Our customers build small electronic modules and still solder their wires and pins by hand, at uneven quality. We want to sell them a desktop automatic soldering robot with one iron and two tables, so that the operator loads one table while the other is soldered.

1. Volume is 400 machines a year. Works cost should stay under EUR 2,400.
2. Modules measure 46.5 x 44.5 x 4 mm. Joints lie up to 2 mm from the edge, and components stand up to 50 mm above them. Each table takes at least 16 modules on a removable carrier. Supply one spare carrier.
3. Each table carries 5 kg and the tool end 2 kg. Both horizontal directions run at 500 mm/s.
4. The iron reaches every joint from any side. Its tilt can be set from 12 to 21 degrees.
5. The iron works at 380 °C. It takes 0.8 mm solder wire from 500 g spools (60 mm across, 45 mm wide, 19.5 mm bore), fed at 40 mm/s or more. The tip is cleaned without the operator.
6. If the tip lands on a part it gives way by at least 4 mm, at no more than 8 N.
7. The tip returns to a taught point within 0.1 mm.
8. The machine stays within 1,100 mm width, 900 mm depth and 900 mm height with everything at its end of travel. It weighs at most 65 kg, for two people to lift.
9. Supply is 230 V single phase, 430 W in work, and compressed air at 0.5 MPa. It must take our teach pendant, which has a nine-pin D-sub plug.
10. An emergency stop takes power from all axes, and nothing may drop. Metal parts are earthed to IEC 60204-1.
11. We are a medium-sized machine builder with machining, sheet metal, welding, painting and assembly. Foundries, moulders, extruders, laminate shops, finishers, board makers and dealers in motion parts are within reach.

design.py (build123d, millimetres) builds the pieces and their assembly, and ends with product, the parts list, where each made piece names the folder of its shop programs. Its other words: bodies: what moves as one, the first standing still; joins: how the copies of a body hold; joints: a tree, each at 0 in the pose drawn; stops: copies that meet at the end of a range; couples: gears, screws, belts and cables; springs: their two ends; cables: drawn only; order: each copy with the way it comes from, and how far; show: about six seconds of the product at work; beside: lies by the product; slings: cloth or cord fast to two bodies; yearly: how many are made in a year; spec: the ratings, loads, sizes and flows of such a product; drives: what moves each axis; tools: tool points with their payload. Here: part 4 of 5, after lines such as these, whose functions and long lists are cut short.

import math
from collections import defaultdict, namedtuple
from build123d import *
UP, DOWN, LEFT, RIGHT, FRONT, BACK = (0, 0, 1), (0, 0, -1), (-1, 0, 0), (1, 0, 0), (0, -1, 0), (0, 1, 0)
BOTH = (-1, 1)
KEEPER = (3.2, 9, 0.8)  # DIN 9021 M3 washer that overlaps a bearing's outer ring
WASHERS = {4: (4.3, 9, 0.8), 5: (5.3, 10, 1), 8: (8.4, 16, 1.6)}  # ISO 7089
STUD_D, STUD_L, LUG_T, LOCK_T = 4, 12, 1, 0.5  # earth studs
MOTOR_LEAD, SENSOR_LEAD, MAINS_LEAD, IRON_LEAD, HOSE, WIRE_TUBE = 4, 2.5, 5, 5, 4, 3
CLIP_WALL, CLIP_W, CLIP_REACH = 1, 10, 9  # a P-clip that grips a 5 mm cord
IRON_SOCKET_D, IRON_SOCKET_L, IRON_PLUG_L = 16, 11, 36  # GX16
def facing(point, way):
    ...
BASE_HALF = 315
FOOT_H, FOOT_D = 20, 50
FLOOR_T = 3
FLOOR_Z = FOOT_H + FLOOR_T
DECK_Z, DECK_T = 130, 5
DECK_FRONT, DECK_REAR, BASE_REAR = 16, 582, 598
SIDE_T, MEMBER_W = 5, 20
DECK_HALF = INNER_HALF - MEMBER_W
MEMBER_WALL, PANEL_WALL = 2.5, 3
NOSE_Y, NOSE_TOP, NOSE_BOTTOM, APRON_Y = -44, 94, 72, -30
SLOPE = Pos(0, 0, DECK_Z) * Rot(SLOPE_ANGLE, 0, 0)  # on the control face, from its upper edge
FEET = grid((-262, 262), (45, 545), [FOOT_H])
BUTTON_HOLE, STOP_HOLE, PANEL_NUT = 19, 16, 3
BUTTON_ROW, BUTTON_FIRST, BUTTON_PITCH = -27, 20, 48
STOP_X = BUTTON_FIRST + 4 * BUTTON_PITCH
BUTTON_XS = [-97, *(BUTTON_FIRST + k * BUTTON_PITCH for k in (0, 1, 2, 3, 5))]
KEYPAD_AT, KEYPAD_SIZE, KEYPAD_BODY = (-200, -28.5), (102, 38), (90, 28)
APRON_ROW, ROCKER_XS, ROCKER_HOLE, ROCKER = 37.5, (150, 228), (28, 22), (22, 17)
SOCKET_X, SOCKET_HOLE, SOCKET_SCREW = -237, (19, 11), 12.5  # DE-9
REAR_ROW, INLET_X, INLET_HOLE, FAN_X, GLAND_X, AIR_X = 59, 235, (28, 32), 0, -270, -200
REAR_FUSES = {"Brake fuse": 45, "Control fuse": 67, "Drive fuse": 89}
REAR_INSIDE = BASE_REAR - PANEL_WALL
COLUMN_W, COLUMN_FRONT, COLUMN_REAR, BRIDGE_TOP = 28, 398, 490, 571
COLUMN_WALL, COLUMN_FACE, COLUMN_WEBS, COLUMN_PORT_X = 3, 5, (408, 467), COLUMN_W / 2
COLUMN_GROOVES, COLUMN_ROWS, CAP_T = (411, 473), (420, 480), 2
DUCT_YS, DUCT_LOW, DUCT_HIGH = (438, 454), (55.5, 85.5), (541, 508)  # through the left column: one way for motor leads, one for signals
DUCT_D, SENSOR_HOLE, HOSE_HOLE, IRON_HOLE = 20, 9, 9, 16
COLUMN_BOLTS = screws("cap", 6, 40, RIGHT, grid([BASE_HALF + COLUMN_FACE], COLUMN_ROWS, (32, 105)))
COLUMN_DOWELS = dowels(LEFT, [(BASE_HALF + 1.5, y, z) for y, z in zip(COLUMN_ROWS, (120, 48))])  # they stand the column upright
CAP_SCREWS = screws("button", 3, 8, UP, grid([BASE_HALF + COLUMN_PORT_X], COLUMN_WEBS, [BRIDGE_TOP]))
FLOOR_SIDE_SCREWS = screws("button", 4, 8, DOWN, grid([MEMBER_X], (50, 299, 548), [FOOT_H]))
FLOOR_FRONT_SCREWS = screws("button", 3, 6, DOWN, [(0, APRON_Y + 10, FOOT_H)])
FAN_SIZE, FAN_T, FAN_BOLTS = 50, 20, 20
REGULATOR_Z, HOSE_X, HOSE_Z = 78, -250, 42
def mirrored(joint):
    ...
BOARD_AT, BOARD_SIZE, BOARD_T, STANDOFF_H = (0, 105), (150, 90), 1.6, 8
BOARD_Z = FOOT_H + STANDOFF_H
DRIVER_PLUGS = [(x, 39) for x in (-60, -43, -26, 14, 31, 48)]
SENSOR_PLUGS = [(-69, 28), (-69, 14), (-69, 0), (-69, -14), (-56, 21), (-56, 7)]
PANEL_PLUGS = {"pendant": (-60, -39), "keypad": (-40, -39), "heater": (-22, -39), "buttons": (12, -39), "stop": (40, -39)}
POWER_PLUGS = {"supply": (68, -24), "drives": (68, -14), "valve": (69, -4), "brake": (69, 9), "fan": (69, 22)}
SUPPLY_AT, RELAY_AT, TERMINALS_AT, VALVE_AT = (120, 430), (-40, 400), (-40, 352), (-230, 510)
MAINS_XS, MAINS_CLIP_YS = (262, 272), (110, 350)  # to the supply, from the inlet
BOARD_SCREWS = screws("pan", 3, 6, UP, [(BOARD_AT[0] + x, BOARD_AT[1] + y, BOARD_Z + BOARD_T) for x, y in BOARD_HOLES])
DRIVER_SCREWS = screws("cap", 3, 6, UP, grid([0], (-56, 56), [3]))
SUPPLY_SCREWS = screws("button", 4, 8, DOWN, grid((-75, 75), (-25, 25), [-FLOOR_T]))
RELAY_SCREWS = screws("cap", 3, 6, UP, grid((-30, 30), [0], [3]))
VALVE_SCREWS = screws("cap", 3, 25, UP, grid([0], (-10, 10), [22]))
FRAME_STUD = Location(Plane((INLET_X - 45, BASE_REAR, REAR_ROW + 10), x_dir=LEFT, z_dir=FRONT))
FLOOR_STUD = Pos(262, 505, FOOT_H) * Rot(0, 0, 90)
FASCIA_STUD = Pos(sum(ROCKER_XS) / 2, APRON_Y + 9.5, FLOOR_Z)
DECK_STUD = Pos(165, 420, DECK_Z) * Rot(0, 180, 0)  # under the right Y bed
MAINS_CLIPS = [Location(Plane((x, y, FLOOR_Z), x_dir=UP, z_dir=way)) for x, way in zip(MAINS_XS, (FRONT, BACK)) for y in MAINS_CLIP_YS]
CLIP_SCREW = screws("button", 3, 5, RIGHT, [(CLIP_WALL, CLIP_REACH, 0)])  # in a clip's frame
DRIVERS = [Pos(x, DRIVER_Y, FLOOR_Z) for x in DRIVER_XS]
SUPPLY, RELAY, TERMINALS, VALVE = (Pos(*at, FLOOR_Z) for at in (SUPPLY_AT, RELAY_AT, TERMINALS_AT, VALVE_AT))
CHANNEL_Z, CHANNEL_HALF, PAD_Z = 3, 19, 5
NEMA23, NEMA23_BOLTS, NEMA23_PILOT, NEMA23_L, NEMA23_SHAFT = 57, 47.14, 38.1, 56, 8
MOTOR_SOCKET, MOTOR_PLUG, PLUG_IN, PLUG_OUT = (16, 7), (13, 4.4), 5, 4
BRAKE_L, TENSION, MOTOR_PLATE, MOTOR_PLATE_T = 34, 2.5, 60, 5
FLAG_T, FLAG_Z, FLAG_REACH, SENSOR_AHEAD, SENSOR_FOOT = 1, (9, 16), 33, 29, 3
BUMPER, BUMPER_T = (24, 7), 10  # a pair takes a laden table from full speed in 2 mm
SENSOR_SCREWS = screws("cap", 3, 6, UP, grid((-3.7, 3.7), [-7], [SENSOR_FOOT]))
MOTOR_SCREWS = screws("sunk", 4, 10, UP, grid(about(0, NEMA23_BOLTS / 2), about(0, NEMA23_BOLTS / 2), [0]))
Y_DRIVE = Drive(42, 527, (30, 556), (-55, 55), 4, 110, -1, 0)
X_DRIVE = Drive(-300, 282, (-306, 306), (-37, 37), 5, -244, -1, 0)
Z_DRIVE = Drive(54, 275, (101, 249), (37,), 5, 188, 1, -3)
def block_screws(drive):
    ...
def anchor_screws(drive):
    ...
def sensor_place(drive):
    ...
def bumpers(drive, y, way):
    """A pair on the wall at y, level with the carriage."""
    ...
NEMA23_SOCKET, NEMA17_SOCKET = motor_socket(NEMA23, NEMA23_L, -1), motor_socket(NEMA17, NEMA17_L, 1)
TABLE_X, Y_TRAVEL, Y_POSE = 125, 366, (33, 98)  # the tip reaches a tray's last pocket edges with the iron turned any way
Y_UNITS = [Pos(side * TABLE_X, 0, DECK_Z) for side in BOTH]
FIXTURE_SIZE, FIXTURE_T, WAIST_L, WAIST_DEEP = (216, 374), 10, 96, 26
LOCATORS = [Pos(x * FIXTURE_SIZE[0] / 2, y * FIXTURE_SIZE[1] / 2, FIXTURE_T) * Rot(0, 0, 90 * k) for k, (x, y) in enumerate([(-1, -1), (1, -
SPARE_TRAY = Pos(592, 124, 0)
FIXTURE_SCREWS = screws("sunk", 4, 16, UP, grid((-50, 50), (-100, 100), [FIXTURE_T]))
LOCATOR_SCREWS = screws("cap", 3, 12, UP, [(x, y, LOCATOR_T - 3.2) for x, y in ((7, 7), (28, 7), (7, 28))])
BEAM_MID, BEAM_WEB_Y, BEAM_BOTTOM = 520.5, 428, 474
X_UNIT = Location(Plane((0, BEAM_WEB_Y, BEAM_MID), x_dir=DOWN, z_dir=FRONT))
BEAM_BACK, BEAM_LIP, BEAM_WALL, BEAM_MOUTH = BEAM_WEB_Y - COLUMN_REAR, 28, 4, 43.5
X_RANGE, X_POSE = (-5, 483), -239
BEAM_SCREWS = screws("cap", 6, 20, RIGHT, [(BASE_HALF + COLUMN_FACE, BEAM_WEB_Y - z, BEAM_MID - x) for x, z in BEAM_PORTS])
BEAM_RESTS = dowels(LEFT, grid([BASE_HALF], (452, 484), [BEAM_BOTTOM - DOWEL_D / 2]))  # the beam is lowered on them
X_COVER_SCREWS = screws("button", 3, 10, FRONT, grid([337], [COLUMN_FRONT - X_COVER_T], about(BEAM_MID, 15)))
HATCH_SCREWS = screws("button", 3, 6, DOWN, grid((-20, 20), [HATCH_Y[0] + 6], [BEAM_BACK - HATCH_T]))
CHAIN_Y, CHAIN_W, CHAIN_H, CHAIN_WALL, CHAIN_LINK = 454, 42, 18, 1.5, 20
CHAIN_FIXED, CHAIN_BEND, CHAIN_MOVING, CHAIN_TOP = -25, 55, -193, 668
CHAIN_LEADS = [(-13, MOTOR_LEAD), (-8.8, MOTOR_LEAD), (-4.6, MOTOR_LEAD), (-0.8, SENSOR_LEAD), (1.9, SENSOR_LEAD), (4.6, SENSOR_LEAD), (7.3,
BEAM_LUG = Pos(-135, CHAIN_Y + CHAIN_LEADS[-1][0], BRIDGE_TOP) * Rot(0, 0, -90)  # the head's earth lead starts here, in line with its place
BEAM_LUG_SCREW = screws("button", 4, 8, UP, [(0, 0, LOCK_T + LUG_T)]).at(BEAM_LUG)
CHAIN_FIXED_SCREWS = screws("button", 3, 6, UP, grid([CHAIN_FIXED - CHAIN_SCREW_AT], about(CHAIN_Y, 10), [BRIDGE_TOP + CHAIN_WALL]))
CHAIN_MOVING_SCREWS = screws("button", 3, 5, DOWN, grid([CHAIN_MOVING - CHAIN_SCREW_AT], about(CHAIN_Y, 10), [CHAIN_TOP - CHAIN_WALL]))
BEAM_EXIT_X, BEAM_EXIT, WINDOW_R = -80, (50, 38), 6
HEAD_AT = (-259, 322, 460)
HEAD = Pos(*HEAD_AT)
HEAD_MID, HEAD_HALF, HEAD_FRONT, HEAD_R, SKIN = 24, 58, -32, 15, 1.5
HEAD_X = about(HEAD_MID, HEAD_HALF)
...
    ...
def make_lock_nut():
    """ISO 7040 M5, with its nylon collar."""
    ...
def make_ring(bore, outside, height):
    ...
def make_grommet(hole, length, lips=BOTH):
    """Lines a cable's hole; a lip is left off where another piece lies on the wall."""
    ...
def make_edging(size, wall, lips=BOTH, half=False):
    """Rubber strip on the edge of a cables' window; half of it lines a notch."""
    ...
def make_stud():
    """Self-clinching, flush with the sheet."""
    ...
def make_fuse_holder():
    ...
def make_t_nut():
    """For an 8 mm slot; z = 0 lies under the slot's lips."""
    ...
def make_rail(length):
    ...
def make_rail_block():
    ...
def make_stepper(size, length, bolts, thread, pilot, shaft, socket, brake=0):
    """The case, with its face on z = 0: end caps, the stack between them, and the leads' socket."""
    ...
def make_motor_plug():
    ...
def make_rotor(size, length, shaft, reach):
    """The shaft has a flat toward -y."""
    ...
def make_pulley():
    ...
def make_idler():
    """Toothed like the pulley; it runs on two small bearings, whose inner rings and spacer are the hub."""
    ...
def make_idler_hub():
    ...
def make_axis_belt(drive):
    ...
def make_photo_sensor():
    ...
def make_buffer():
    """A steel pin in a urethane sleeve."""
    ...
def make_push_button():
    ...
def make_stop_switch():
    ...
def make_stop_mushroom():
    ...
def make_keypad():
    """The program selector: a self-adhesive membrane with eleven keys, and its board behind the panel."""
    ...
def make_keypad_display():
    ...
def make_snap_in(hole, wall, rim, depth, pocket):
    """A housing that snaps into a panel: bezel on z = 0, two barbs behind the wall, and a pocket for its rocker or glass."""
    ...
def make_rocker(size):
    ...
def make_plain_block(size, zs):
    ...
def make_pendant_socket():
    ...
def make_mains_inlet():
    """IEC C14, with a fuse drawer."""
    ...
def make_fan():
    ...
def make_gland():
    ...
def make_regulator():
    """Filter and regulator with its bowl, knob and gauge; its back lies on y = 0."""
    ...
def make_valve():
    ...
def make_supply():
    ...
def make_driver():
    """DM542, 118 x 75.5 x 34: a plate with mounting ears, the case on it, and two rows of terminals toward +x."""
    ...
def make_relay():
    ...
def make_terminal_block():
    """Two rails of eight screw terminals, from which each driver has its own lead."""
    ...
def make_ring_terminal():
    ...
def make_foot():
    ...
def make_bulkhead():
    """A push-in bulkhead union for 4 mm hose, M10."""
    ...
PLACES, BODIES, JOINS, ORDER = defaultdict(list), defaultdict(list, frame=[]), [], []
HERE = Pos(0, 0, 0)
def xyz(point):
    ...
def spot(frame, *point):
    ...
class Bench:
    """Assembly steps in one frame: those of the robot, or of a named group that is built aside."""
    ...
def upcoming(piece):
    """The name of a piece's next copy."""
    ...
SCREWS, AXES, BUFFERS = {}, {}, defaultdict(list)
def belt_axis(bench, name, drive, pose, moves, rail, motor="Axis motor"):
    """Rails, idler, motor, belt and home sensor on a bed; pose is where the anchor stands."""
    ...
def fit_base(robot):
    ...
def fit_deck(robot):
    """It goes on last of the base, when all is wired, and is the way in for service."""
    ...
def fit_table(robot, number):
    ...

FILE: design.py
def fit_fixture(robot, number, place):
    bench = Bench(f"fixture {number}", place, f"table {number}")
    plate = bench.put("Fixture plate")
    bench.put("Corner locator", LOCATORS, UP, 30)
    bench.screw(LOCATOR_SCREWS.at(*LOCATORS))
    robot.take(bench, UP, 30)
    robot.screw(FIXTURE_SCREWS.at(place), body=bench.body)
    robot.put("Tray", place * Pos(0, 0, FIXTURE_T), UP, 20, bench.body, (plate, "rests"))


def fit_bridge(robot):
    bench, carriage = Bench("beam", X_UNIT), Pos(0, X_POSE, 0)
    beam = bench.put("Beam")
    belt_axis(bench, "X", X_DRIVE, X_POSE, "head", "X rail")
    bench.dowel(HEAD_DOWELS.at(X_UNIT.inverse() * HEAD), UP, bench.put("X carriage", carriage, body="head"), "head")
    bench.screw(block_screws(X_DRIVE).at(carriage), anchor_screws(X_DRIVE).at(carriage), body="head")
    bench.put("Beam hatch", HERE, DOWN)
    bench.screw(HATCH_SCREWS)
    bench.put("Beam edging", X_UNIT.inverse() * Pos(BEAM_EXIT_X, CHAIN_Y, BRIDGE_TOP - BEAM_WALL), LEFT, 20, join=(beam, "glue"))
    for side, column, way, hand in ((-1, "Left column", LEFT, mirrored), (1, "Right column", RIGHT, lambda joint: joint)):
        post = Bench(column.lower())
        holder = post.put(column, Pos(side * BASE_HALF, 0, 0))
        for joint in (COLUMN_DOWELS, BEAM_RESTS):
            post.dowel(hand(joint), (-side, 0, 0), holder)
        robot.take(post, way)
        robot.screw(hand(COLUMN_BOLTS))
        robot.put("Nut M6", [seat * Pos(0, 0, -COLUMN_FACE - SIDE_T - MEMBER_W) * Rot(180, 0, 0) for seat in hand(COLUMN_BOLTS).seats], (-side, 0, 0), 25)
    for piece, x, zs in (("Long cable bush", -DECK_HALF, DUCT_LOW), ("Cable bush", -BASE_HALF, DUCT_HIGH)):
        robot.put(piece, [facing((x, *at), LEFT) for at in zip(DUCT_YS, zs)], RIGHT, 40, join=("Left column-1", "press"))
    robot.put("Column grommet", facing((-BASE_HALF - COLUMN_W, DUCT_YS[1], IRON_CABLE_Z), RIGHT), LEFT, 20, join=("Left column-1", "press"))
    robot.take(bench)
    robot.screw(BEAM_SCREWS, mirrored(BEAM_SCREWS))
    robot.put("Toothed washer", BEAM_LUG, UP, 15)
    robot.put("Earth terminal", BEAM_LUG * Pos(0, 0, LOCK_T), UP, 15)
    robot.screw(BEAM_LUG_SCREW)
    for side, column in zip(BOTH, ("Left column-1", "Right column-1")):
        places = [X_UNIT * place for place in bumpers(X_DRIVE, side * BASE_HALF, (0, -side, 0))]
        BUFFERS["X"].append(robot.put("Bumper", places, [(-2 * side, 0, 0), (0, -40, 0)], join=(column, "glue"))[0])  # self-adhesive
    robot.put("Column cap", [Pos(side * (BASE_HALF + COLUMN_W / 2), 0, BRIDGE_TOP - CAP_T) for side in BOTH])
    robot.screw(CAP_SCREWS, mirrored(CAP_SCREWS))
    robot.put("Beam cover", X_UNIT, FRONT)
    robot.screw(X_COVER_SCREWS, mirrored(X_COVER_SCREWS))


def fit_spindle(head):
    nut = Bench("spline nut", HEAD, "sleeve")
    sleeve, keyed = nut.put("Spline sleeve"), Bench("keyed nut", HEAD, "sleeve")
    keyed.put("Spline key", HERE, RIGHT, 10, join=(keyed.put("Spline nut"), "press"))
    nut.take(keyed, UP, 60)
    nut.put("R flag", HERE, UP, 20)
    nut.screw(R_FLAG_SCREWS)
    bench = Bench("spindle", HEAD, "head")
    plate = bench.put("Spindle plate")
    bench.dowel(SPINDLE_DOWELS, BACK, plate)
    for k in (2, 1):
        bench.bearing(6806, Pos(0, 0, SPINDLE_Z[1] - k * SPINDLE_BEARING[2]), UP, ("sleeve", sleeve), ("head", plate))
    bench.washered(SPINDLE_KEEPERS, "Keeper washer", KEEPER[2])
    bench.put("Photo sensor", R_SENSOR, UP, 30)
    bench.screw(SENSOR_SCREWS.at(R_SENSOR))
    bench.take(nut, UP, 80)
    motor = bench.motor("Small motor", "R rotor", R_MOTOR, NEMA17_SOCKET, UP, 60)
    bench.screw(R_MOTOR_SCREWS)
    head.take(bench, UP, 120)
    head.screw(SPINDLE_SCREWS.at(Z_UNIT.inverse()))
    return motor


def fit_lift(head):
    bench, carriage = Bench("lift", HEAD, "lift"), Pos(0, Z_POSE, 0)
    seat, shaft = bench.put("Lifting seat"), upcoming("Spline shaft")
    for k in (2, 1):
        bench.bearing(6901, Pos(0, 0, SEAT_Z[1] - k * SEAT_BEARING[2]), UP, ("shaft", shaft), ("lift", seat))
    bench.washered(SEAT_KEEPERS, "Keeper washer", KEEPER[2])
    bench.put("Z carriage", Z_UNIT * carriage, BACK, 30)
    bench.screw(SEAT_SCREWS)
    head.take(bench, UP, 120)
    head.screw(block_screws(Z_DRIVE).at(carriage), anchor_screws(Z_DRIVE).at(carriage), body="lift")


def fit_head(robot):
    head, to_unit = Bench("head", HEAD * Z_UNIT, "head"), Z_UNIT.inverse()
    plate = head.put("Back plate")
    head.put("Head grommet", to_unit * facing((HEAD_CABLE_HOLE[0], BACK_Y[0], HEAD_CABLE_HOLE[1]), BACK), UP, 20, join=(plate, "press"))
    belt_axis(head, "Z", Z_DRIVE, Z_POSE, "lift", "Z rail", "Brake motor")
    BUFFERS["Z"] = head.put("Buffer", [Pos(*at) for at in Z_BUFFERS], UP, 40)
    fit_lift(head)
    r_motor = fit_spindle(head)
    head.put("Spline shaft", to_unit, FRONT, 260, "shaft")
    head.put("Washer M8", to_unit * Pos(0, 0, SEAT_Z[1]), BACK, 30, "shaft")
    head.screw(SHAFT_SCREW.at(to_unit), body="shaft")
    bracket = Bench("chain bracket", HEAD, "head")
    sheet = bracket.put("Chain bracket")
    bracket.clinch(HOOD_SCREWS, SKIN + BRACKET_T, sheet)
    bracket.clinch(CHAIN_MOVING_SCREWS.at(HEAD.inverse()), CHAIN_WALL + BRACKET_T, sheet)
    bracket.earth(BRACKET_STUD, BRACKET_T, sheet)
    bracket.put("Bracket edging", Pos(*BRACKET_WINDOW[:2], BRACKET_Z), UP, 20, join=(sheet, "glue"))
    head.take(bracket, DOWN, 20)
    head.screw(BRACKET_SCREWS.at(to_unit))
    robot.take(head, FRONT, 200)
    robot.screw(HEAD_SCREWS.at(HEAD), body="head")
    robot.put("R pulley", HEAD, DOWN, 80, "sleeve")
    robot.put("R pinion", HEAD * R_PINION, DOWN, 40, "R rotor")
    robot.screw(R_PULLEY_SCREW.at(HEAD), body="sleeve")
    robot.screw(R_PINION_SCREW.at(HEAD * R_PINION), body="R rotor")
    robot.put("R belt", HEAD * Rot(0, 0, -90), "wound", body="head")  # slipped over both pulleys, then tensioned by the motor's slots
    robot.put("Drag chain", HERE, BACK, 100)
    robot.screw(CHAIN_FIXED_SCREWS)
    robot.screw(CHAIN_MOVING_SCREWS, body="head")
    for piece, way, joint in (("Head sole", DOWN, SOLE_SCREWS), ("Head lid", UP, LID_SCREWS)):
        robot.put(piece, HEAD, way, 110, "head")
        robot.screw(joint.at(HEAD), body="head")
    hood, notch = Bench("motor hood", HEAD, "head"), Location(Plane((HEAD_X[1] - SKIN, HOOD_NOTCH, BRACKET_Z + 1), x_dir=BACK, z_dir=RIGHT))
    hood.put("Hood edging", notch, DOWN, 25, join=(hood.put("Motor hood"), "glue"))
    robot.take(hood, UP, 110)
    robot.screw(HOOD_SCREWS.at(HEAD), body="head")
    cover = Bench("head cover", HEAD, "head")
    cover.clinch(CLIP_SCREW.at(HEAD_CLIP), CLIP_WALL + SKIN, cover.put("Head cover"))
    robot.take(cover, FRONT, 110)
    robot.screw(*(joint.at(HEAD) for joint in COVER_SCREWS), body="head")
    robot.put("Cable clip", HEAD * HEAD_CLIP, RIGHT, 20, "head")
    robot.screw(CLIP_SCREW.at(HEAD * HEAD_CLIP), body="head")
    return r_motor

def fit_feeder(robot):
    bench = Bench("feeder", HEAD, "head")
    bench.put("Feeder plate")
    motor = bench.motor("Small motor", "feed roller", FEED_MOTOR, NEMA17_SOCKET, BACK, 60)
    bench.screw(FEED_MOTOR_SCREWS)
    bench.put("Feed roller", ROLLER, FRONT, 30, "feed roller")
    bench.screw(ROLLER_SCREW.at(ROLLER), body="feed roller")
    lever = Bench("pinch lever", HEAD, "pinch lever")
    lever.put("Pinch lever")
    on_lever = facing((LEVER_X, LEVER_Y, ROLLER_AT[1]), FRONT)
    lever.put("Shim", on_lever, FRONT, 20)
    lever.bearing(625, on_lever * Pos(0, 0, SHIM_T), FRONT, ("pinch lever", None), ("pinch roller", None))
    lever.screw(PINCH_SCREW, LEVER_SPIGOT)
    pivot = facing((LEVER_X, FEED_FACE, LEVER_PIVOT), FRONT)
    bench.put("Pivot spacer", pivot, FRONT, 30)
    bench.take(lever, FRONT, 40)
    bench.put("Shim", pivot * Pos(0, 0, PIVOT_L - SHIM_T), FRONT, 30)
    bench.put("Pivot screw", pivot, FRONT, 30)
    frame = bench.put("Feeder frame", HERE, FRONT, 40)
    bench.screw(FRAME_SCREWS)
    bench.put("Wire guide", Pos(WIRE_X, WIRE_Y, FRAME_Z[1]), UP, 40, join=(frame, "press"))
    bench.put("Pinch spring", facing(FEED_SPRING_AT, RIGHT), FRONT, 40)
    setter = Bench("pressure screw", HEAD, "head")
    setter.put("Pressure screw", PRESSURE_SCREW)
    setter.put("Thin nut M5", facing((FRAME_X[1], *FEED_SPRING_AT[1:]), RIGHT), LEFT, 20)
    bench.take(setter, RIGHT, 25)
    bench.put("Tube fitting", Pos(WIRE_X, WIRE_Y, FRAME_Z[0]), DOWN, 50)
    bench.put("Feeder cover", HERE, FRONT, 30)
    bench.screw(THUMB_SCREWS)
    bench.put("Wire detector", DETECTOR, FRONT, 40)
    bench.screw(DETECTOR_SCREWS.at(DETECTOR))
    bench.iron_socket(HEAD_SOCKET, FEED_T)
    bench.put("Spool spindle", SPOOL, FRONT, 40)
    bench.screw(SPOOL_SCREW.at(SPOOL))
    bench.put("Solder spool", SPOOL * Pos(0, 0, SPINDLE_COLLAR[1]), FRONT, 80, "spool")
    bench.put("Knurled nut", SPOOL * Pos(0, 0, SPINDLE_L + KNURLED_NUT) * Rot(180, 0, 0), FRONT, 40)
    robot.take(bench, RIGHT, 100)
    robot.screw(FEEDER_SCREWS.at(HEAD), body="head")
    return motor


def fit_iron(robot):
    needle = Bench("needle holder", HEAD * IRON, "iron")
    collar = needle.put("Needle collar")
    needle.put("Needle rod", Pos(ROD_X, 0, NEEDLE_ROD[0]), DOWN, 50)
    needle.screw(ROD_SCREW)
    barrel = Location(Plane((0, 0, 0), x_dir=UP, z_dir=BACK))
    needle.put("Swivel", Pos(SWIVELS[0][0], 0, SWIVELS[0][1]) * barrel, DOWN, 25)
    needle.put("Needle link", HERE, BACK, 20)
    needle.put("Swivel", NEEDLE * barrel, FRONT, 30, "needle")
    needle.put("Needle", NEEDLE, tuple(Plane(NEEDLE).z_dir), 50, "needle")
    for k, body in enumerate(("iron", "needle")):
        needle.screw(*(joint._replace(seats=[joint.seats[k]]) for joint in (LINK_SCREWS, SWIVEL_SCREWS)), body=body)

    iron = Bench("iron", HEAD * IRON, "iron")
    handle, _ = iron.unit({"Iron handle": None, "Iron element": None})
    iron.take(needle, DOWN, 60)
    iron.screw(COLLAR_SCREW)
    iron.put("Iron tip", HERE, DOWN, 50)
    iron.put("Sleeve nut", HERE, DOWN, 60)

    slide = Bench("iron slide", HEAD * IRON, "tilt")
    slide.put("Tilt shoe")
    slide.put("Tilt plate", HERE, FRONT, 20)
    slide.screw(SHOE_SCREWS)
    slide.put("Float rail", FLOAT_GUIDE * Pos(0, FLOAT_RAIL[0], 0), FRONT, 20)
    slide.screw(FLOAT_RAIL_SCREWS)
    slide.put("Rail block", FLOAT_GUIDE * Pos(0, FLOAT_BLOCK, 0), DOWN, 70, "iron")
    slide.put("Float plate", HERE, FRONT, 20, "iron")
    slide.screw(FLOAT_SCREWS, FLOAT_SPIGOT, body="iron")
    slide.put("Limit screw", facing((LIMIT_AT[0], TILT_Y[0], LIMIT_AT[1]), FRONT), FRONT, 40)
    slide.put("Float spring", Pos(BARREL_X, BARREL_Y, FLOAT_Z[1]), UP, 40)
    slide.put("Spring barrel", HERE, UP, 40)
    slide.screw(BARREL_SCREWS)
    rear = slide.put("Iron clamp", Rot(0, 0, 180), FRONT, 30, "iron")
    slide.take(iron, FRONT, 40)
    front = slide.put("Iron clamp", HERE, FRONT, 30, "iron")
    slide.screw(CLAMP_SCREWS, body="iron")

    mount = Bench("iron mount", HEAD, "shaft")
    hanger = mount.put("Hanger")
    mount.put("Tilt arc", HERE, FRONT, 20)
    mount.screw(ARC_SCREWS)
    mount.take(slide, FRONT, 60)
    mount.put("Tilt washer", IRON * facing((SHOE_X, TONGUE_Y[0], SHOE_Z), BACK), BACK, 20, "tilt")
    mount.screw(TILT_SCREW.at(IRON), body="tilt")
    robot.take(mount, DOWN, 30)
    robot.screw(HANGER_KEY.at(HEAD), PINCH_BOLT.at(HEAD), body="shaft")
    JOINS.extend([[collar, handle, "clamp"], [front, handle, "clamp"], [rear, handle, "clamp"], [hanger, "Spline shaft-1", "clamp"]])


def fit_cleaner(robot):
    box = Bench("cleaner box", CLEANER)
    hood = box.put("Cleaner hood")
    box.put("Cleaner side", HERE, LEFT, 30, join=(hood, "weld"))  # TIG tacks
    box.put("Cleaner baffle", HERE, DOWN, 100, join=(hood, "weld"))  # TIG tacks
    shelf = box.put("Cleaner shelf", HERE, DOWN, 100, join=(hood, "weld"))  # TIG tacks
    pan = Bench("cleaner pan", CLEANER)
    floor = pan.put("Cleaner pan", join=(hood, "weld"))  # TIG tacks
    pan.clinch(BOX_SCREWS, STAND_T + BOX_T, floor)
    box.take(pan, DOWN, 100)
    bench = Bench("cleaner", CLEANER)
    bench.put("Cleaner stand", CLEANER.inverse())
    bench.take(box)
    bench.screw(BOX_SCREWS)
    on_wall = facing((FITTING_AT[0], 0, FITTING_AT[1]), FRONT)
    bench.put("Bulkhead union", on_wall, FRONT, 30)
    bench.put("Union nut", on_wall * Pos(0, 0, -BOX_T - PANEL_NUT), BACK, BOX_L)
    bench.put("Post holder", HERE, FRONT, 30)
    bench.put("Nut M3", [facing((seat.position.X, BOX_T, seat.position.Z), BACK) for seat in HOLDER_SCREWS.seats], BACK, 10)
    bench.screw(HOLDER_SCREWS)
    bench.put("Nozzle post", Pos(0, POST_Y, POST_Z[0]), UP, 60)
    bench.put("Cross clamp", HERE, UP, 30)
    bench.put("Air nozzle", NOZZLE, LEFT, 50)
    bench.screw(POST_SCREWS, NOZZLE_SCREW)
    bench.unit({"Air throttle": None, "Throttle collet": None}, NOZZLE, LEFT, 20)
    robot.take(bench)
    robot.screw(STAND_SCREWS)
    drawer = Bench("cleaner drawer", CLEANER)
    drawer.put("Steel wool", HERE, UP, 50, join=(drawer.put("Cleaner drawer", join=(shelf, "rests")), "rests"))
    robot.take(drawer, [(0, 0, SHELF_LIP + 0.5), (0, BOX_L + 5, 0)])


def fit_heater(robot):
    front = Bench("heater panel", HEATER)
    panel, on_front = front.put("Heater panel"), lambda x, z: Location(Plane((x, 0, z), x_dir=RIGHT, z_dir=FRONT))
    JOINS.append([front.unit({"Heater display": None, "Display glass": None}, on_front(*DISPLAY_AT), FRONT, 40)[0], panel, "snap"])
    JOINS.append([front.unit({"Heater switch": None, "Heater rocker": None}, on_front(*POWER_AT) * Rot(0, 0, 90), FRONT, 40)[0], panel, "snap"])
    keys = [on_front(DISPLAY_AT[0] + k * KEY_PITCH, KEY_Z) for k in (-1, 0, 1)]
    front.put("Heater key", keys, FRONT, 30)
    front.put("Key nut", [key * Pos(0, 0, -CASE_T - PANEL_NUT) for key in keys], BACK, 20)
    glands = [facing((x, CASE_L, z), BACK) for x, z in CORD_GLANDS]
    cord_gland, _ = front.put("Cable gland", glands, BACK, 30)
    fuse = facing((FUSE_AT[0], CASE_L, FUSE_AT[1]), BACK)
    front.put("Fuse holder", fuse, BACK, 40)
    front.put("Gland nut", [place * Pos(0, 0, -CASE_T - PANEL_NUT) for place in (*glands, fuse)], FRONT, 35)
    front.iron_socket(HEATER_SOCKET, CASE_T)
    front.earth(PANEL_STUD, CASE_T, panel)
    front.put("Heater regulator", Pos(0, CASE_L - CASE_T, POWER_BOARD_Z), RIGHT, 120)
    front.screw(POWER_BOARD_SCREWS)
    bench = Bench("heater", HEATER)
    case = bench.put("Heater case")
    bench.clinch(HEATER_BOLTS.at(HEATER.inverse()), COLUMN_W + CASE_T, case)
    bench.clinch(RELAY_SCREWS.at(HEATER_RELAY), RELAY_FOOT + CASE_T, case)
    bench.earth(CASE_STUD, CASE_T, case)
    bench.put("Transformer", Pos(*TRANSFORMER_AT, CASE_T), LEFT, 130)
    bench.screw(TRANSFORMER_BOLT)
    bench.put("Stop relay", HEATER_RELAY, LEFT, 130)
    bench.screw(RELAY_SCREWS.at(HEATER_RELAY))
    bench.take(front, LEFT, 130)
    bench.screw(*CASE_SCREWS, CASE_REAR_SCREWS, CASE_FRONT_SCREWS)
    bench.put("Heater foot", [Pos(*at) for at in HEATER_FEET], DOWN, 20, join=(case, "glue"))  # self-adhesive
    robot.put("Column spacer", [seat * Pos(0, 0, -COLUMN_W) for seat in HEATER_BOLTS.seats], LEFT, 30)
    robot.take(bench, LEFT)
    robot.screw(HEATER_BOLTS)
    robot.put("Mains cord", HERE, "threaded", join=(cord_gland, "press"))  # the gland's cap nut squeezes its seal on the cord


def fit_floor(robot):
    bench = Bench("floor")
    floor = bench.put("Floor")
    bench.put("Standoff", [Pos(seat.position.X, seat.position.Y, FOOT_H) for seat in BOARD_SCREWS.seats], DOWN, 20, join=(floor, "press"))
    bench.earth(FLOOR_STUD, FLOOR_T, floor)
    bench.put("Foot", [Pos(*at) for at in FEET], DOWN, 30)
    bench.put("Nut M8", [Pos(x, y, FLOOR_Z) for x, y, _ in FEET], UP, 30)
    for piece, places, joint in (("Controller board", Pos(*BOARD_AT, BOARD_Z), BOARD_SCREWS), ("Stepper driver", DRIVERS, DRIVER_SCREWS.at(*DRIVERS)), ("Power supply", SUPPLY, SUPPLY_SCREWS.at(SUPPLY)),
                                 ("Stop relay", RELAY, RELAY_SCREWS.at(RELAY)), ("Terminal block", TERMINALS, RELAY_SCREWS.at(TERMINALS)), ("Air valve", VALVE, VALVE_SCREWS.at(VALVE)),
                                 ("Cable clip", MAINS_CLIPS, CLIP_SCREW.at(*MAINS_CLIPS))):
        bench.put(piece, places, UP, 60)
        bench.screw(joint)
    robot.take(bench, DOWN, 80)
    robot.screw(FLOOR_SIDE_SCREWS, mirrored(FLOOR_SIDE_SCREWS), FLOOR_FRONT_SCREWS)


ROBOT = Bench()
PENDANT_SOCKET, PENDANT = fit_base(ROBOT)
fit_floor(ROBOT)
fit_bridge(ROBOT)
fit_deck(ROBOT)
TABLE_TOPS = [fit_table(ROBOT, number) for number in (1, 2)]
fit_cleaner(ROBOT)
fit_heater(ROBOT)
R_STEPPER = fit_head(ROBOT)
FEED_STEPPER = fit_feeder(ROBOT)
fit_iron(ROBOT)
for number, table_top in enumerate(TABLE_TOPS, 1):
    fit_fixture(ROBOT, number, table_top)
ROBOT.put("Pendant plug", PENDANT, FRONT, 30, join=(PENDANT_SOCKET, "press"))
ROBOT.put("Tray", SPARE_TRAY)

# ================================================================ cables and hoses


def laid(body, d, *corners, frame=HERE):
    """Straight runs through corners, joined by bends of a little over three diameters."""
    points = [(frame * Pos(*corner)).position for corner in corners]
    ways = [(b - a).normalized() for a, b in zip(points, points[1:])]
    stations = [(points[0], ways[0])]
    for corner, before, after in zip(points[1:], ways, ways[1:]):
        reach = BEND * d * math.tan(math.radians(before.get_angle(after)) / 2)
        stations += [(corner - before * reach, before), (corner + after * reach, after)]
    return [[body, xyz(point), xyz(way)] for point, way in [*stations, (points[-1], ways[-1])]]


def draped(body, before, points, after):
    """A free loop through points, between two places that it runs toward."""
    row = [Vector(point) for point in (before, *points, after)]
    return [[body, xyz(b), xyz(((b - a).normalized() + (c - b).normalized()).normalized())] for a, b, c in zip(row, row[1:], row[2:])]


def cable(d, finish, *parts):
    return {"d": d, "finish": finish, "through": [station for part in parts for station in part]}


def wire(d, finish, *corners, frame=HERE):
    return cable(d, finish, laid("frame", d, *corners, frame=frame))


def above(point, z):
    return point[0], point[1], z


def hop(d, finish, start, end, z, *via):
    """Up from one terminal, across at height z, and down to another."""
    return wire(d, finish, start, above(start, z), *((x, y, z) for x, y in via), above(end, z), end)


def plug(at, pin=0):
    return BOARD_AT[0] + at[0] + 2.5 * pin, BOARD_AT[1] + at[1], BOARD_Z + BOARD_T + 2


def driver_terminal(k, y):
    return spot(DRIVERS[k], 29, y, 18)


def supply_terminal(y):
    return spot(SUPPLY, 100, y, 14)


def relay_terminal(x, y):
    return spot(RELAY, x, y, 36)


def block_terminal(k):
    return spot(TERMINALS, 6 * k - 21, 0, 18)


def fuse_terminal(fuse, x):
    """From a holder's tag straight forward."""
    return [(REAR_FUSES[fuse] + x, BASE_REAR - FUSE_L - ahead, REAR_ROW) for ahead in (0, 30)]


def motor_plug(motor, socket):
    """Straight into the plug."""
    return [spot(motor * socket, 0, 0, PLUG_OUT + ahead) for ahead in (16, 0)]


def behind(x, depth, row=BUTTON_ROW):
    """From a control's terminals straight back."""
    return spot(SLOPE, x, row, -depth), spot(SLOPE, x, row, -depth - 20)


def rocker_terminal(k, x):
    return (ROCKER_XS[k] + x, APRON_Y + 26, APRON_ROW), (ROCKER_XS[k] + x, APRON_Y + 70, APRON_ROW)


def up_the_column(start, z, duct, y, inset, drop=0):
    """From a terminal in the base, through the left side, up the column and into the beam."""
    x, low, top = -BASE_HALF - COLUMN_FACE - inset, DUCT_LOW[duct], DUCT_HIGH[duct] - drop
    return [start, above(start, z), (-245, y - 25, z), (-275, y, low), (x, y, low), (x, y, top), (-280, y, top)]


def through_chain(d, first, y, x, *last):
    """first ends in the beam; then out through its roof, round the chain, up through the bracket at x, and on to last."""
    top = first[-1][2]
    return round_chain(d, [*first, (-160, y, top), (BEAM_EXIT_X - 22, y, top), (BEAM_EXIT_X + 8, y, BRIDGE_TOP + CHAIN_H / 2)], y, x, *last)


def round_chain(d, first, y, x, *last):
    """first ends on the beam's roof, before the chain."""
    low, high = BRIDGE_TOP + CHAIN_H / 2, CHAIN_TOP - CHAIN_H / 2
    to_chain = laid("frame", d, *first, (CHAIN_FIXED, y, low))
    loop = [["frame", [CHAIN_BEND, y, low], list(RIGHT)], ["head", [CHAIN_BEND, y, high], list(LEFT)]]
    return to_chain + loop + laid("head", d, (CHAIN_MOVING, y, high), (HEAD_AT[0] + x, y, high), *(spot(HEAD, *point) for point in last))


def to_head(d, finish, first, y, x, *last):
    return cable(d, finish, through_chain(d, first, y, x, *last))


BEND, POWER_LEAD = 3.3, 5
BLACK, GREY_LEAD, RED_LEAD, EARTH_LEAD, CLEAR = "black rubber", "grey plastic", "red plastic", "#8aa82a plastic", "#d9dcd6 plastic"
MOTOR_LANES = [DUCT_YS[0] + 4.05 * k for k in (-1.5, -0.5, 0.5, 1.5)]
SIGNAL_LANES = [DUCT_YS[1] + 2.6 * k for k in range(-2, 3)]
CHAIN_LANES = [CHAIN_Y + y for y, _ in CHAIN_LEADS]
LANE = [y - HEAD_AT[1] for y in CHAIN_LANES]  # in the head's frame
INLET_BACK = BASE_REAR - 24
lug = lambda stud, thickness, out=0, up=0: spot(stud, 0, 14 + out, thickness + LOCK_T + 2.3 + up)
axis_motor = lambda name: AXES[name].frame * Pos(0, AXES[name].drive.motor, -MOTOR_PLATE_T)
motor_riser = lambda k, lane: up_the_column(driver_terminal(k, 12), 76, 0, MOTOR_LANES[lane], 14)
signal_riser = lambda at, lane: up_the_column(plug(at), 63, 1, SIGNAL_LANES[lane], 9, 2.5)

CLIPPED_Z = FLOOR_Z + CLIP_WALL + MAINS_LEAD / 2
clipped = lambda x: [(x, y + 25 * side, CLIPPED_Z) for y, side in zip(MAINS_CLIP_YS, BOTH)]
MAINS = [
    wire(MAINS_LEAD, BLACK, *rocker_terminal(1, 6), *clipped(MAINS_XS[1]), (MAINS_XS[1], 490, REAR_ROW), (INLET_X + 6, 545, REAR_ROW), (INLET_X + 6, INLET_BACK, REAR_ROW)),
    wire(MAINS_LEAD, BLACK, *rocker_terminal(1, -6), *clipped(MAINS_XS[0]), (MAINS_XS[0] - 2, SUPPLY_AT[1] - 42, 68), above(supply_terminal(-42), 68), supply_terminal(-42)),
    wire(SENSOR_LEAD, EARTH_LEAD, (INLET_X - 6, INLET_BACK, REAR_ROW), (INLET_X - 6, 550, REAR_ROW), lug(FRAME_STUD, PANEL_WALL, 16, 35), lug(FRAME_STUD, PANEL_WALL, 16), lug(FRAME_STUD, PANEL_WALL)),
    wire(SENSOR_LEAD, EARTH_LEAD, lug(FRAME_STUD, PANEL_WALL), lug(FRAME_STUD, PANEL_WALL, 20), lug(FRAME_STUD, PANEL_WALL, 20, 50), lug(FLOOR_STUD, FLOOR_T, 25), lug(FLOOR_STUD, FLOOR_T)),
    wire(SENSOR_LEAD, EARTH_LEAD, lug(FLOOR_STUD, FLOOR_T), lug(FLOOR_STUD, FLOOR_T, 12), (236, 470, 60), above(supply_terminal(-22), 60), supply_terminal(-22)),
    wire(SENSOR_LEAD, EARTH_LEAD, lug(FLOOR_STUD, FLOOR_T), lug(FLOOR_STUD, FLOOR_T, 12), (244, 490, 78), (244, 130, 78), lug(FASCIA_STUD, PANEL_WALL, 40), lug(FASCIA_STUD, PANEL_WALL)),
    wire(SENSOR_LEAD, EARTH_LEAD, lug(FLOOR_STUD, FLOOR_T), lug(FLOOR_STUD, FLOOR_T, 12), (232, 520, 100), (200, 400, 105), (200, 470, 105), lug(DECK_STUD, DECK_T, 30), lug(DECK_STUD, DECK_T)),
]
DRIVE_POWER = [
    *(wire(MOTOR_LEAD, RED_LEAD, supply_terminal(y), above(supply_terminal(y), z), (180, 505, z), *reversed(fuse_terminal(fuse, 2.5))) for fuse, y, z in (("Drive fuse", 40, 58), ("Control fuse", 20, 63))),
    wire(POWER_LEAD, RED_LEAD, *fuse_terminal("Drive fuse", -2.5), (40, 470, 78), above(relay_terminal(15, 8), 78), relay_terminal(15, 8)),
    hop(POWER_LEAD, RED_LEAD, relay_terminal(15, -8), block_terminal(7), 78),
    *(hop(MOTOR_LEAD, RED_LEAD, block_terminal(k), driver_terminal(k, 40), 62 + 4 * (k % 3)) for k in range(6)),
    wire(SENSOR_LEAD, RED_LEAD, block_terminal(6), above(block_terminal(6), 70), (20, 420, 70), *reversed(fuse_terminal("Brake fuse", 2.5))),
    wire(SENSOR_LEAD, RED_LEAD, *fuse_terminal("Brake fuse", -2.5), (30, 400, 75), above(plug(POWER_PLUGS["drives"]), 75), plug(POWER_PLUGS["drives"])),
    wire(MOTOR_LEAD, RED_LEAD, *fuse_terminal("Control fuse", -2.5), (75, 440, 72), above(plug(POWER_PLUGS["supply"]), 72), plug(POWER_PLUGS["supply"])),
    wire(SENSOR_LEAD, RED_LEAD, *fuse_terminal("Control fuse", -2.5), (ROCKER_XS[0] + 6, 400, 68), (ROCKER_XS[0] + 6, 150, 68), *reversed(rocker_terminal(0, 6))),
    wire(SENSOR_LEAD, RED_LEAD, *rocker_terminal(0, -6), *reversed(behind(STOP_X - 3, 34))),
    wire(SENSOR_LEAD, RED_LEAD, *behind(STOP_X, 34), (150, 180, 81), above(relay_terminal(-15, 0), 81), relay_terminal(-15, 0)),
]
CONTROLS = [
    *(hop(3, GREY_LEAD, plug(at, 2), driver_terminal(k, -30), 64) for k, at in enumerate(DRIVER_PLUGS)),
    *(wire(2, GREY_LEAD, *behind(x, 30), above(plug(PANEL_PLUGS["buttons"], k), 58 + 2 * k), plug(PANEL_PLUGS["buttons"], k)) for k, x in enumerate(BUTTON_XS)),
    wire(2, GREY_LEAD, *behind(STOP_X + 3, 34), above(plug(PANEL_PLUGS["stop"]), 54), plug(PANEL_PLUGS["stop"])),
    wire(3, GREY_LEAD, *behind(KEYPAD_AT[0], 14), above(plug(PANEL_PLUGS["keypad"], 2), 62), plug(PANEL_PLUGS["keypad"], 2)),
    wire(3, GREY_LEAD, (SOCKET_X, APRON_Y + 10, APRON_ROW), (SOCKET_X, APRON_Y + 45, APRON_ROW), above(plug(PANEL_PLUGS["pendant"], 2), 55), plug(PANEL_PLUGS["pendant"], 2)),
    *(hop(1.6, colour, plug(POWER_PLUGS["valve"], k), spot(VALVE, 4 * k, 36, 30), 70, (4 * k - 160, 470)) for k, colour in enumerate((RED_LEAD, BLACK))),
    *(wire(1.6, colour, plug(POWER_PLUGS["fan"], k), above(plug(POWER_PLUGS["fan"], k), 61), (FAN_X + 4 * k, 500, 61), (FAN_X + 4 * k, REAR_INSIDE - FAN_T, REAR_ROW)) for k, colour in enumerate((RED_LEAD, BLACK))),
]
TABLE_LEADS = [
    *(wire(MOTOR_LEAD, BLACK, driver_terminal(k, 12), above(driver_terminal(k, 12), 79), (side * TABLE_X, 400, 79), *motor_plug(axis_motor(f"Y{k - 3}"), NEMA23_SOCKET)) for side, k in zip(BOTH, (4, 5))),
    *(wire(SENSOR_LEAD, GREY_LEAD, plug(at), above(plug(at), 74), above(spot(unit * sensor_place(Y_DRIVE), 0, 0, 0), 74), spot(unit * sensor_place(Y_DRIVE), 0, 0, 0)) for at, unit in zip(SENSOR_PLUGS[4:], Y_UNITS)),
]
X_SENSOR = spot(X_UNIT * sensor_place(X_DRIVE), 0, 0, 0)
BRIDGE_LEADS = [
    wire(MOTOR_LEAD, BLACK, *motor_riser(0, 0)[:-1], (-250, MOTOR_LANES[0], DUCT_HIGH[0]), (-190, MOTOR_LANES[0], 495), (150, 478, 505), *motor_plug(axis_motor("X"), NEMA23_SOCKET)),
    wire(SENSOR_LEAD, GREY_LEAD, *signal_riser(SENSOR_PLUGS[0], 0)[:-1], (-300, SIGNAL_LANES[0], DUCT_HIGH[1] - 2.5), (X_SENSOR[0], SIGNAL_LANES[0], BEAM_MID), X_SENSOR),
]
HEAD_WAY_X, HEAD_WAY_Z = HEAD_CABLE_HOLE
NOTCH_Z = BRACKET_Z + 9
Z_PLUG, FEED_PLUG = (motor_plug(*at)[1] for at in ((HEAD.inverse() * axis_motor("Z"), NEMA23_SOCKET), (FEED_MOTOR, NEMA17_SOCKET)))
R_PLUG = spot(R_MOTOR * NEMA17_SOCKET, 0, 0, PLUG_OUT / 2)
HEAD_LEADS = [
    to_head(MOTOR_LEAD, BLACK, motor_riser(1, 1), CHAIN_LANES[0], 16, (16, LANE[0], 219), above(Z_PLUG, 229), Z_PLUG),
    to_head(MOTOR_LEAD, BLACK, motor_riser(2, 2), CHAIN_LANES[1], HEAD_WAY_X, (HEAD_WAY_X, LANE[1], HEAD_WAY_Z + 2), (HEAD_WAY_X, 10, HEAD_WAY_Z + 2), (R_MOTOR_X, 10, HEAD_WAY_Z + 2),
            (R_MOTOR_X, 10, 140), above(R_PLUG, 90), R_PLUG),
    to_head(MOTOR_LEAD, BLACK, motor_riser(3, 3), CHAIN_LANES[2], 16, (16, LANE[2], 226), (42, LANE[2], 226), (55, HOOD_NOTCH + 7, NOTCH_Z), (130, HOOD_NOTCH + 7, NOTCH_Z), above(FEED_PLUG, NOTCH_Z), FEED_PLUG),
    to_head(SENSOR_LEAD, GREY_LEAD, signal_riser(SENSOR_PLUGS[1], 1), CHAIN_LANES[3], 0, (0, LANE[3], 225), (HEAD_MID, 85, Z_DRIVE.home + SENSOR_AHEAD), (HEAD_MID, BACK_Y[0] + PAD_Z - CHANNEL_Z, Z_DRIVE.home + SENSOR_AHEAD)),
    to_head(SENSOR_LEAD, GREY_LEAD, signal_riser(SENSOR_PLUGS[2], 2), CHAIN_LANES[4], -16, (-16, LANE[4], 235), (HEAD_WAY_X, 100, HEAD_WAY_Z - 2.5), (HEAD_WAY_X, 48, HEAD_WAY_Z - 2.5), (-26, R_FLAG_R, HEAD_WAY_Z - 22),
            (-26, R_FLAG_R, SPINDLE_Z[1] + 2), (-11, R_FLAG_R, SPINDLE_Z[1] + 2)),
    to_head(SENSOR_LEAD, GREY_LEAD, signal_riser(SENSOR_PLUGS[3], 3), CHAIN_LANES[5], 12, (12, LANE[5], 236), (55, HOOD_NOTCH + 1, NOTCH_Z - 3), (WIRE_X, HOOD_NOTCH + 1, DETECTOR.position.Z), spot(DETECTOR, 0, 0, 0)),
    to_head(SENSOR_LEAD, RED_LEAD, signal_riser(POWER_PLUGS["brake"], 4), CHAIN_LANES[6], 19, (19, LANE[6], Z_DRIVE.motor - NEMA23 / 2 + 2)),
    cable(SENSOR_LEAD, EARTH_LEAD, round_chain(SENSOR_LEAD, [lug(BEAM_LUG, 0), lug(BEAM_LUG, 0, 10), (BEAM_EXIT_X + 8, CHAIN_LANES[8], BRIDGE_TOP + CHAIN_H / 2)], CHAIN_LANES[8], 50,
                                               lug(BRACKET_STUD, BRACKET_T, 14), lug(BRACKET_STUD, BRACKET_T))),
]

CLIP = spot(HEAD_CLIP, CLIP_WALL + IRON_LEAD / 2, 0, 0)
IRON_LOOP = [(-177, 345, 432), (-169, 338, 406), (-142, 334, 396), (-112, 332, 410), (-95, 334, 438), (-102, 338, 457), (-124, 340, 458), (-158, 332, 441)]
HANDLE_END, HANDLE_BEYOND = (spot(HEAD * IRON, 0, 0, z) for z in (ELEMENT_Z[1], 175))
HEATER_PLUG = [spot(HEATER * HEATER_SOCKET, 0, 0, IRON_PLUG_L + ahead) for ahead in (0, 10)]
IRON_RISER = [(-365, DUCT_YS[1], IRON_CABLE_Z - 5), (-334, DUCT_YS[1], IRON_CABLE_Z - 5), (-334, DUCT_YS[1], DUCT_HIGH[1] + 4), (-280, DUCT_YS[1], DUCT_HIGH[1] + 4)]

IRON_CORDS = [  # from the heater's plug to the socket on the head, and from its plug to the iron
    cable(IRON_LEAD, BLACK, laid("frame", IRON_LEAD, *HEATER_PLUG), draped("frame", HEATER_PLUG[1], [(-410, 584, 262), (-396, 555, 205), (-389, 500, 157), (-387, 462, 119)], IRON_RISER[0]),
          through_chain(IRON_LEAD, IRON_RISER, CHAIN_LANES[7], -6, (-6, LANE[7], 238), (4, 104, 236), (45, HOOD_NOTCH - 6, NOTCH_Z), (HEAD_SOCKET.position.X, HOOD_NOTCH - 6, NOTCH_Z),
                        *(spot(HEAD_SOCKET, 0, 0, -IRON_SOCKET_L - behind_it) for behind_it in (25, 0)))),
    cable(IRON_LEAD, "black silicone", laid("head", IRON_LEAD, *(spot(HEAD_SOCKET, 0, 0, IRON_PLUG_L + ahead) for ahead in (0, 22)), (100, 8, 110), above(CLIP, 45), above(CLIP, CLIP[2] - CLIP_W / 2), frame=HEAD),
          draped("head", spot(HEAD, *CLIP), IRON_LOOP[:4], IRON_LOOP[4]), draped("iron", IRON_LOOP[3], IRON_LOOP[4:], HANDLE_BEYOND), laid("iron", IRON_LEAD, HANDLE_BEYOND, HANDLE_END)),
]

FITTING_END, NEEDLE_END = spot(HEAD, WIRE_X, WIRE_Y, FRAME_Z[0] - 12), spot(HEAD * IRON * NEEDLE, 0, 0, 8)
# The tube hangs in a loop of 600 mm, which lets the iron drop to the foot of Z and turn half round either way.
TUBE_LOOP = [(-81, 325, 517), (-97, 240, 472), (-114, 190, 447), (-142, 160, 429), (-176, 150, 416), (-223, 170, 405), (-255, 215, 388), (-281, 275, 360), (-291, 315, 333)]
NEEDLE_BEYOND = spot(HEAD * IRON * NEEDLE, 0, 0, 22)
SOLDER = [
    cable(0.8, "tin", laid("head", 0.8, (WIRE_X, 40, SPOOL_AT[1]), spot(DETECTOR, 0, DETECTOR_SIZE[1] / 2 - 3, FEED_FACE - WIRE_Y), (WIRE_X, WIRE_Y, FRAME_Z[0] - 12), frame=HEAD)),
    cable(WIRE_TUBE, CLEAR, laid("head", WIRE_TUBE, FITTING_END, above(FITTING_END, FITTING_END[2] - 12)), draped("head", above(FITTING_END, FITTING_END[2] - 12), TUBE_LOOP[:3], TUBE_LOOP[3]),
          draped("iron", TUBE_LOOP[2], TUBE_LOOP[3:], NEEDLE_BEYOND), laid("needle", WIRE_TUBE, NEEDLE_BEYOND, NEEDLE_END)),
]

AIR_OUT = (AIR_X - 32, BASE_REAR + 20, REGULATOR_Z)
THROTTLE_IN, UNION_OUT = spot(CLEANER, NOZZLE_AT[0] - 9, NOZZLE_AT[1], NOZZLE_AT[2] - 15), spot(CLEANER, FITTING_AT[0], -8, FITTING_AT[1])
AIR = [
    wire(HOSE, CLEAR, AIR_OUT, (HOSE_X, *AIR_OUT[1:]), (HOSE_X, AIR_OUT[1], HOSE_Z), (HOSE_X, 560, HOSE_Z), (-272, 545, HOSE_Z), (-272, VALVE_AT[1], FLOOR_Z + 11), spot(VALVE, -18, 0, 11)),
    wire(HOSE, CLEAR, spot(VALVE, 18, 0, 11), spot(VALVE, 40, 0, 11), spot(VALVE, 40, -20, 70), (*DECK_HOSE, 92), (*DECK_HOSE, CLEANER.position.Z + FITTING_AT[1]),
         spot(CLEANER, FITTING_AT[0], 10, FITTING_AT[1])),
    cable(HOSE, CLEAR, laid("frame", HOSE, UNION_OUT, (UNION_OUT[0], UNION_OUT[1] - 5, UNION_OUT[2])),
          draped("frame", UNION_OUT, [(-279, 274, 148), (-289, 265, 151), (-296, 276, 166)], above(THROTTLE_IN, 188)), laid("frame", HOSE, above(THROTTLE_IN, 192), THROTTLE_IN)),
]

CORD_IN, SIGNAL_IN = ((x, CASE_L + 24, z) for x, z in CORD_GLANDS)
CORD_CORES = (CORD_IN[0], CORD_END, CORD_IN[2])
REGULATOR_FACE = CASE_L - CASE_T - 10
TRANSFORMER_TOP = CASE_T + 48
on_heater_relay = lambda x, y: spot(HEATER_RELAY, x, y, 36)
HEATER_LEADS = [
    wire(SENSOR_LEAD, RED_LEAD, CORD_CORES, (CORD_IN[0], 125, CORD_IN[2]), (FUSE_AT[0] + 2, 125, FUSE_AT[1]), (FUSE_AT[0] + 2, CASE_L - FUSE_L, FUSE_AT[1]), frame=HEATER),
    *(wire(SENSOR_LEAD, colour, start, (start[0], 90, start[2]), (POWER_AT[0] + x, 60, POWER_AT[1] + 4), (POWER_AT[0] + x, 20, POWER_AT[1] + 4), frame=HEATER)
      for colour, start, x in ((RED_LEAD, (FUSE_AT[0] - 2, CASE_L - FUSE_L, FUSE_AT[1]), -4), (BLACK, CORD_CORES, 4))),
    wire(SENSOR_LEAD, EARTH_LEAD, CORD_CORES, (CORD_IN[0], 145, CORD_IN[2]), lug(PANEL_STUD, CASE_T, 12, 30), lug(PANEL_STUD, CASE_T, 12), lug(PANEL_STUD, CASE_T), frame=HEATER),
    wire(SENSOR_LEAD, EARTH_LEAD, lug(PANEL_STUD, CASE_T), lug(PANEL_STUD, CASE_T, 14), lug(PANEL_STUD, CASE_T, 14, 90), lug(CASE_STUD, CASE_T, 22), lug(CASE_STUD, CASE_T), frame=HEATER),
    wire(SENSOR_LEAD, EARTH_LEAD, lug(CASE_STUD, CASE_T), lug(CASE_STUD, CASE_T, 14), (-35, 120, POWER_BOARD_Z + 45), (-35, REGULATOR_FACE, POWER_BOARD_Z + 45), frame=HEATER),
    wire(3, BLACK, (POWER_AT[0], 20, POWER_AT[1] - 5), (POWER_AT[0], 45, POWER_AT[1] - 5), (40, 125, 58), above(on_heater_relay(15, 8), 58), on_heater_relay(15, 8), frame=HEATER),
    wire(3, BLACK, on_heater_relay(15, -8), above(on_heater_relay(15, -8), 62), (15, 100, 62), (15, 100, TRANSFORMER_TOP), frame=HEATER),
    wire(2, RED_LEAD, on_heater_relay(-15, 0), above(on_heater_relay(-15, 0), 54), (-37, 148, 54), (-37, 148, 115), (-37, REGULATOR_FACE, 115), frame=HEATER),
    wire(3, RED_LEAD, (-10, 100, TRANSFORMER_TOP), (-10, 100, POWER_BOARD_Z - 44), (-10, REGULATOR_FACE, POWER_BOARD_Z - 44), frame=HEATER),
    wire(3, GREY_LEAD, (DISPLAY_AT[0], 18, DISPLAY_AT[1]), (DISPLAY_AT[0], 100, DISPLAY_AT[1]), (0, 140, POWER_BOARD_Z + 43), (0, REGULATOR_FACE, POWER_BOARD_Z + 43), frame=HEATER),
    *(wire(2, GREY_LEAD, (DISPLAY_AT[0] + k * KEY_PITCH, 12, KEY_Z), (DISPLAY_AT[0] + k * KEY_PITCH, 80, KEY_Z), (-34, 130, KEY_Z + 4 * k), (-34, REGULATOR_FACE, KEY_Z + 4 * k), frame=HEATER) for k in (-1, 0, 1)),
    wire(IRON_LEAD, BLACK, (-25, REGULATOR_FACE, POWER_BOARD_Z - 44), (-25, 135, POWER_BOARD_Z - 44), *(spot(HEATER_SOCKET, 0, 0, -IRON_SOCKET_L - ahead) for ahead in (34, 0)), frame=HEATER),
    cable(6, BLACK, laid("frame", 6, (20, REGULATOR_FACE, POWER_BOARD_Z - 35), (20, 125, POWER_BOARD_Z - 35), (SIGNAL_IN[0], 125, SIGNAL_IN[2]), SIGNAL_IN, frame=HEATER),
          draped("frame", spot(HEATER, *SIGNAL_IN), [(-368, 570, 275), (-324, 610, 199), (-309, 610, 156), (-305, 620, 115), (-292, 655, 85), (-276, 650, 62)], (GLAND_X, BASE_REAR + 24, REAR_ROW)),
          laid("frame", 6, (GLAND_X, BASE_REAR + 24, REAR_ROW), (GLAND_X, 540, REAR_ROW), (-200, 380, 66), above(plug(PANEL_PLUGS["heater"], 2), 66), plug(PANEL_PLUGS["heater"], 2))),
]
PENDANT_LEAD = wire(5, BLACK, spot(PENDANT, 0, 0, 52), spot(PENDANT, 0, 0, 75), (SOCKET_X, APRON_Y - 110, 2.5), (SOCKET_X, APRON_Y - 130, 2.5))


def copies(piece, shape):
    return [place * shape for place in PLACES[piece]]


if __name__ == "__main__":
    assembly = Compound(children=[
        *copies("Side member", make_side_member()),  # Side member
        *copies("Cross member", make_cross_member()),  # Cross member
        *copies("T-nut", make_t_nut()),  # T-nut
        *copies("Fascia", make_fascia()),  # Fascia
        *copies("Push button", make_push_button()),  # Push button
        *copies("Button nut", make_nut(BUTTON_HOLE, 22, PANEL_NUT)),  # Button nut
        *copies("Stop legend", make_ring(STOP_HOLE + 0.2, 36, 1)),  # Stop legend
        *copies("Stop switch", make_stop_switch()),  # Stop switch
        *copies("Stop mushroom", make_stop_mushroom()),  # Stop mushroom
        *copies("Stop nut", make_nut(STOP_HOLE, 19, PANEL_NUT)),  # Stop nut
        *copies("Keypad", make_keypad()),  # Keypad
        *copies("Keypad display", make_keypad_display()),  # Keypad display
        *copies("Green switch", make_snap_in(ROCKER_HOLE, PANEL_WALL, (3, 3), 26, ROCKER)),  # Green switch
        *copies("Green rocker", make_rocker(ROCKER)),  # Green rocker
        *copies("Red switch", make_snap_in(ROCKER_HOLE, PANEL_WALL, (3, 3), 26, ROCKER)),  # Red switch
        *copies("Red rocker", make_rocker(ROCKER)),  # Red rocker
        *copies("Pendant socket", make_pendant_socket()),  # Pendant socket
        *copies("Rear member", make_rear_member()),  # Rear member
        *copies("Earth stud", make_stud()),  # Earth stud
        *copies("Toothed washer", make_ring(4.3, 8, LOCK_T)),  # Toothed washer
        *copies("Earth terminal", make_ring_terminal()),  # Earth terminal
        *copies("Nut M4", make_nut(4, 7, 3.2)),  # Nut M4
        *copies("Hose grommet", make_grommet(HOSE_HOLE, PANEL_WALL)),  # Hose grommet
        *copies("Mains inlet", make_mains_inlet()),  # Mains inlet
        *copies("Fan", make_fan()),  # Fan
        *copies("Cable gland", make_gland()),  # Cable gland
        *copies("Gland nut", make_nut(12, 15, PANEL_NUT)),  # Gland nut
        *copies("Drive fuse", make_fuse_holder()),  # Drive fuse
        *copies("Control fuse", make_fuse_holder()),  # Control fuse
        *copies("Brake fuse", make_fuse_holder()),  # Brake fuse
        *copies("Air regulator", make_regulator()),  # Air regulator
        *copies("Side plate", make_side_plate()),  # Side plate
        *copies("Deck", make_deck()),  # Deck
        *copies("Deck grommet", make_grommet(SENSOR_HOLE, DECK_T, [-1])),  # Deck grommet
        *copies("Y bed", make_y_bed()),  # Y bed
        *copies("Y rail", make_rail(Y_DRIVE.rail[1] - Y_DRIVE.rail[0])),  # Y rail
        *copies("Rail block", make_rail_block()),  # Rail block
        *copies("Idler", make_idler()),  # Idler
        *copies("Idler hub", make_idler_hub()),  # Idler hub
        *copies("Washer M5", make_ring(*WASHERS[5])),  # Washer M5
        *copies("Lock nut M5", make_lock_nut()),  # Lock nut M5
        *copies("Motor plate", make_motor_plate()),  # Motor plate
        *copies("Washer M4", make_ring(*WASHERS[4])),  # Washer M4
        *copies("Motor plug", make_motor_plug()),  # Motor plug
        *copies("Nut M6", make_nut(6, 10, 5.2)),  # Nut M6
        *copies("Axis motor", make_stepper(NEMA23, NEMA23_L, NEMA23_BOLTS, MOTOR_SCREWS.d, NEMA23_PILOT, NEMA23_SHAFT, NEMA23_SOCKET)),  # Axis motor
        *copies("Axis motor rotor", make_rotor(NEMA23, NEMA23_L, NEMA23_SHAFT, 21)),  # Axis motor rotor
        *copies("Pulley", make_pulley()),  # Pulley
        *copies("Photo sensor", make_photo_sensor()),  # Photo sensor
        *copies("Buffer", make_buffer()),  # Buffer
        *copies("Bumper", make_plain_block(BUMPER, (0, BUMPER_T))),  # Bumper
        *copies("Y belt", make_axis_belt(Y_DRIVE)),  # Y belt
        *copies("Belt jaw", make_belt_jaw()),  # Belt jaw
        *copies("Belt anchor", make_belt_anchor()),  # Belt anchor
        *copies("Home flag", make_home_flag()),  # Home flag
        *copies("Y carriage", make_y_carriage()),  # Y carriage
        *copies("Dowel", make_dowel()),  # Dowel
        *copies("Y cover", make_y_cover()),  # Y cover
        *copies("Y end plate", make_y_end_plate()),  # Y end plate
        *copies("Table plate", make_table_plate()),  # Table plate
        *copies("Beam", make_beam()),  # Beam
        *copies("X rail", make_rail(X_DRIVE.rail[1] - X_DRIVE.rail[0])),  # X rail
        *copies("X belt", make_axis_belt(X_DRIVE)),  # X belt
        *copies("X carriage", make_x_carriage()),  # X carriage
        *copies("Beam hatch", make_beam_hatch()),  # Beam hatch
        *copies("Beam edging", make_edging(BEAM_EXIT, BEAM_WALL, [1])),  # Beam edging
        *copies("Left column", make_left_column()),  # Left column
        *copies("Right column", make_right_column()),  # Right column
        *copies("Long cable bush", make_grommet(DUCT_D, MEMBER_W + SIDE_T + COLUMN_FACE)),  # Long cable bush
        *copies("Cable bush", make_grommet(DUCT_D, COLUMN_FACE, [1])),  # Cable bush
        *copies("Column grommet", make_grommet(IRON_HOLE, COLUMN_WALL)),  # Column grommet
        *copies("Column cap", make_column_cap()),  # Column cap
        *copies("Beam cover", make_beam_cover()),  # Beam cover
        *copies("Floor", make_floor()),  # Floor
        *copies("Standoff", make_ring(3, 4.2, STANDOFF_H)),  # Standoff
        *copies("Foot", make_foot()),  # Foot
        *copies("Nut M8", make_nut(8, 13, 6.8)),  # Nut M8
        *copies("Controller board", make_controller_board()),  # Controller board
        *copies("Stepper driver", make_driver()),  # Stepper driver
        *copies("Power supply", make_supply()),  # Power supply
        *copies("Stop relay", make_relay()),  # Stop relay
        *copies("Terminal block", make_terminal_block()),  # Terminal block
        *copies("Air valve", make_valve()),  # Air valve
        *copies("Cleaner hood", make_cleaner_hood()),  # Cleaner hood
        *copies("Cleaner side", make_cleaner_side()),  # Cleaner side
        *copies("Cleaner baffle", make_cleaner_baffle()),  # Cleaner baffle
        *copies("Cleaner pan", make_cleaner_pan()),  # Cleaner pan
        *copies("Cleaner shelf", make_cleaner_shelf()),  # Cleaner shelf
        *copies("Cleaner drawer", make_cleaner_drawer()),  # Cleaner drawer
        *copies("Cleaner stand", make_cleaner_stand()),  # Cleaner stand
        *copies("Bulkhead union", make_bulkhead()),  # Bulkhead union
        *copies("Union nut", make_nut(10, 13, PANEL_NUT)),  # Union nut
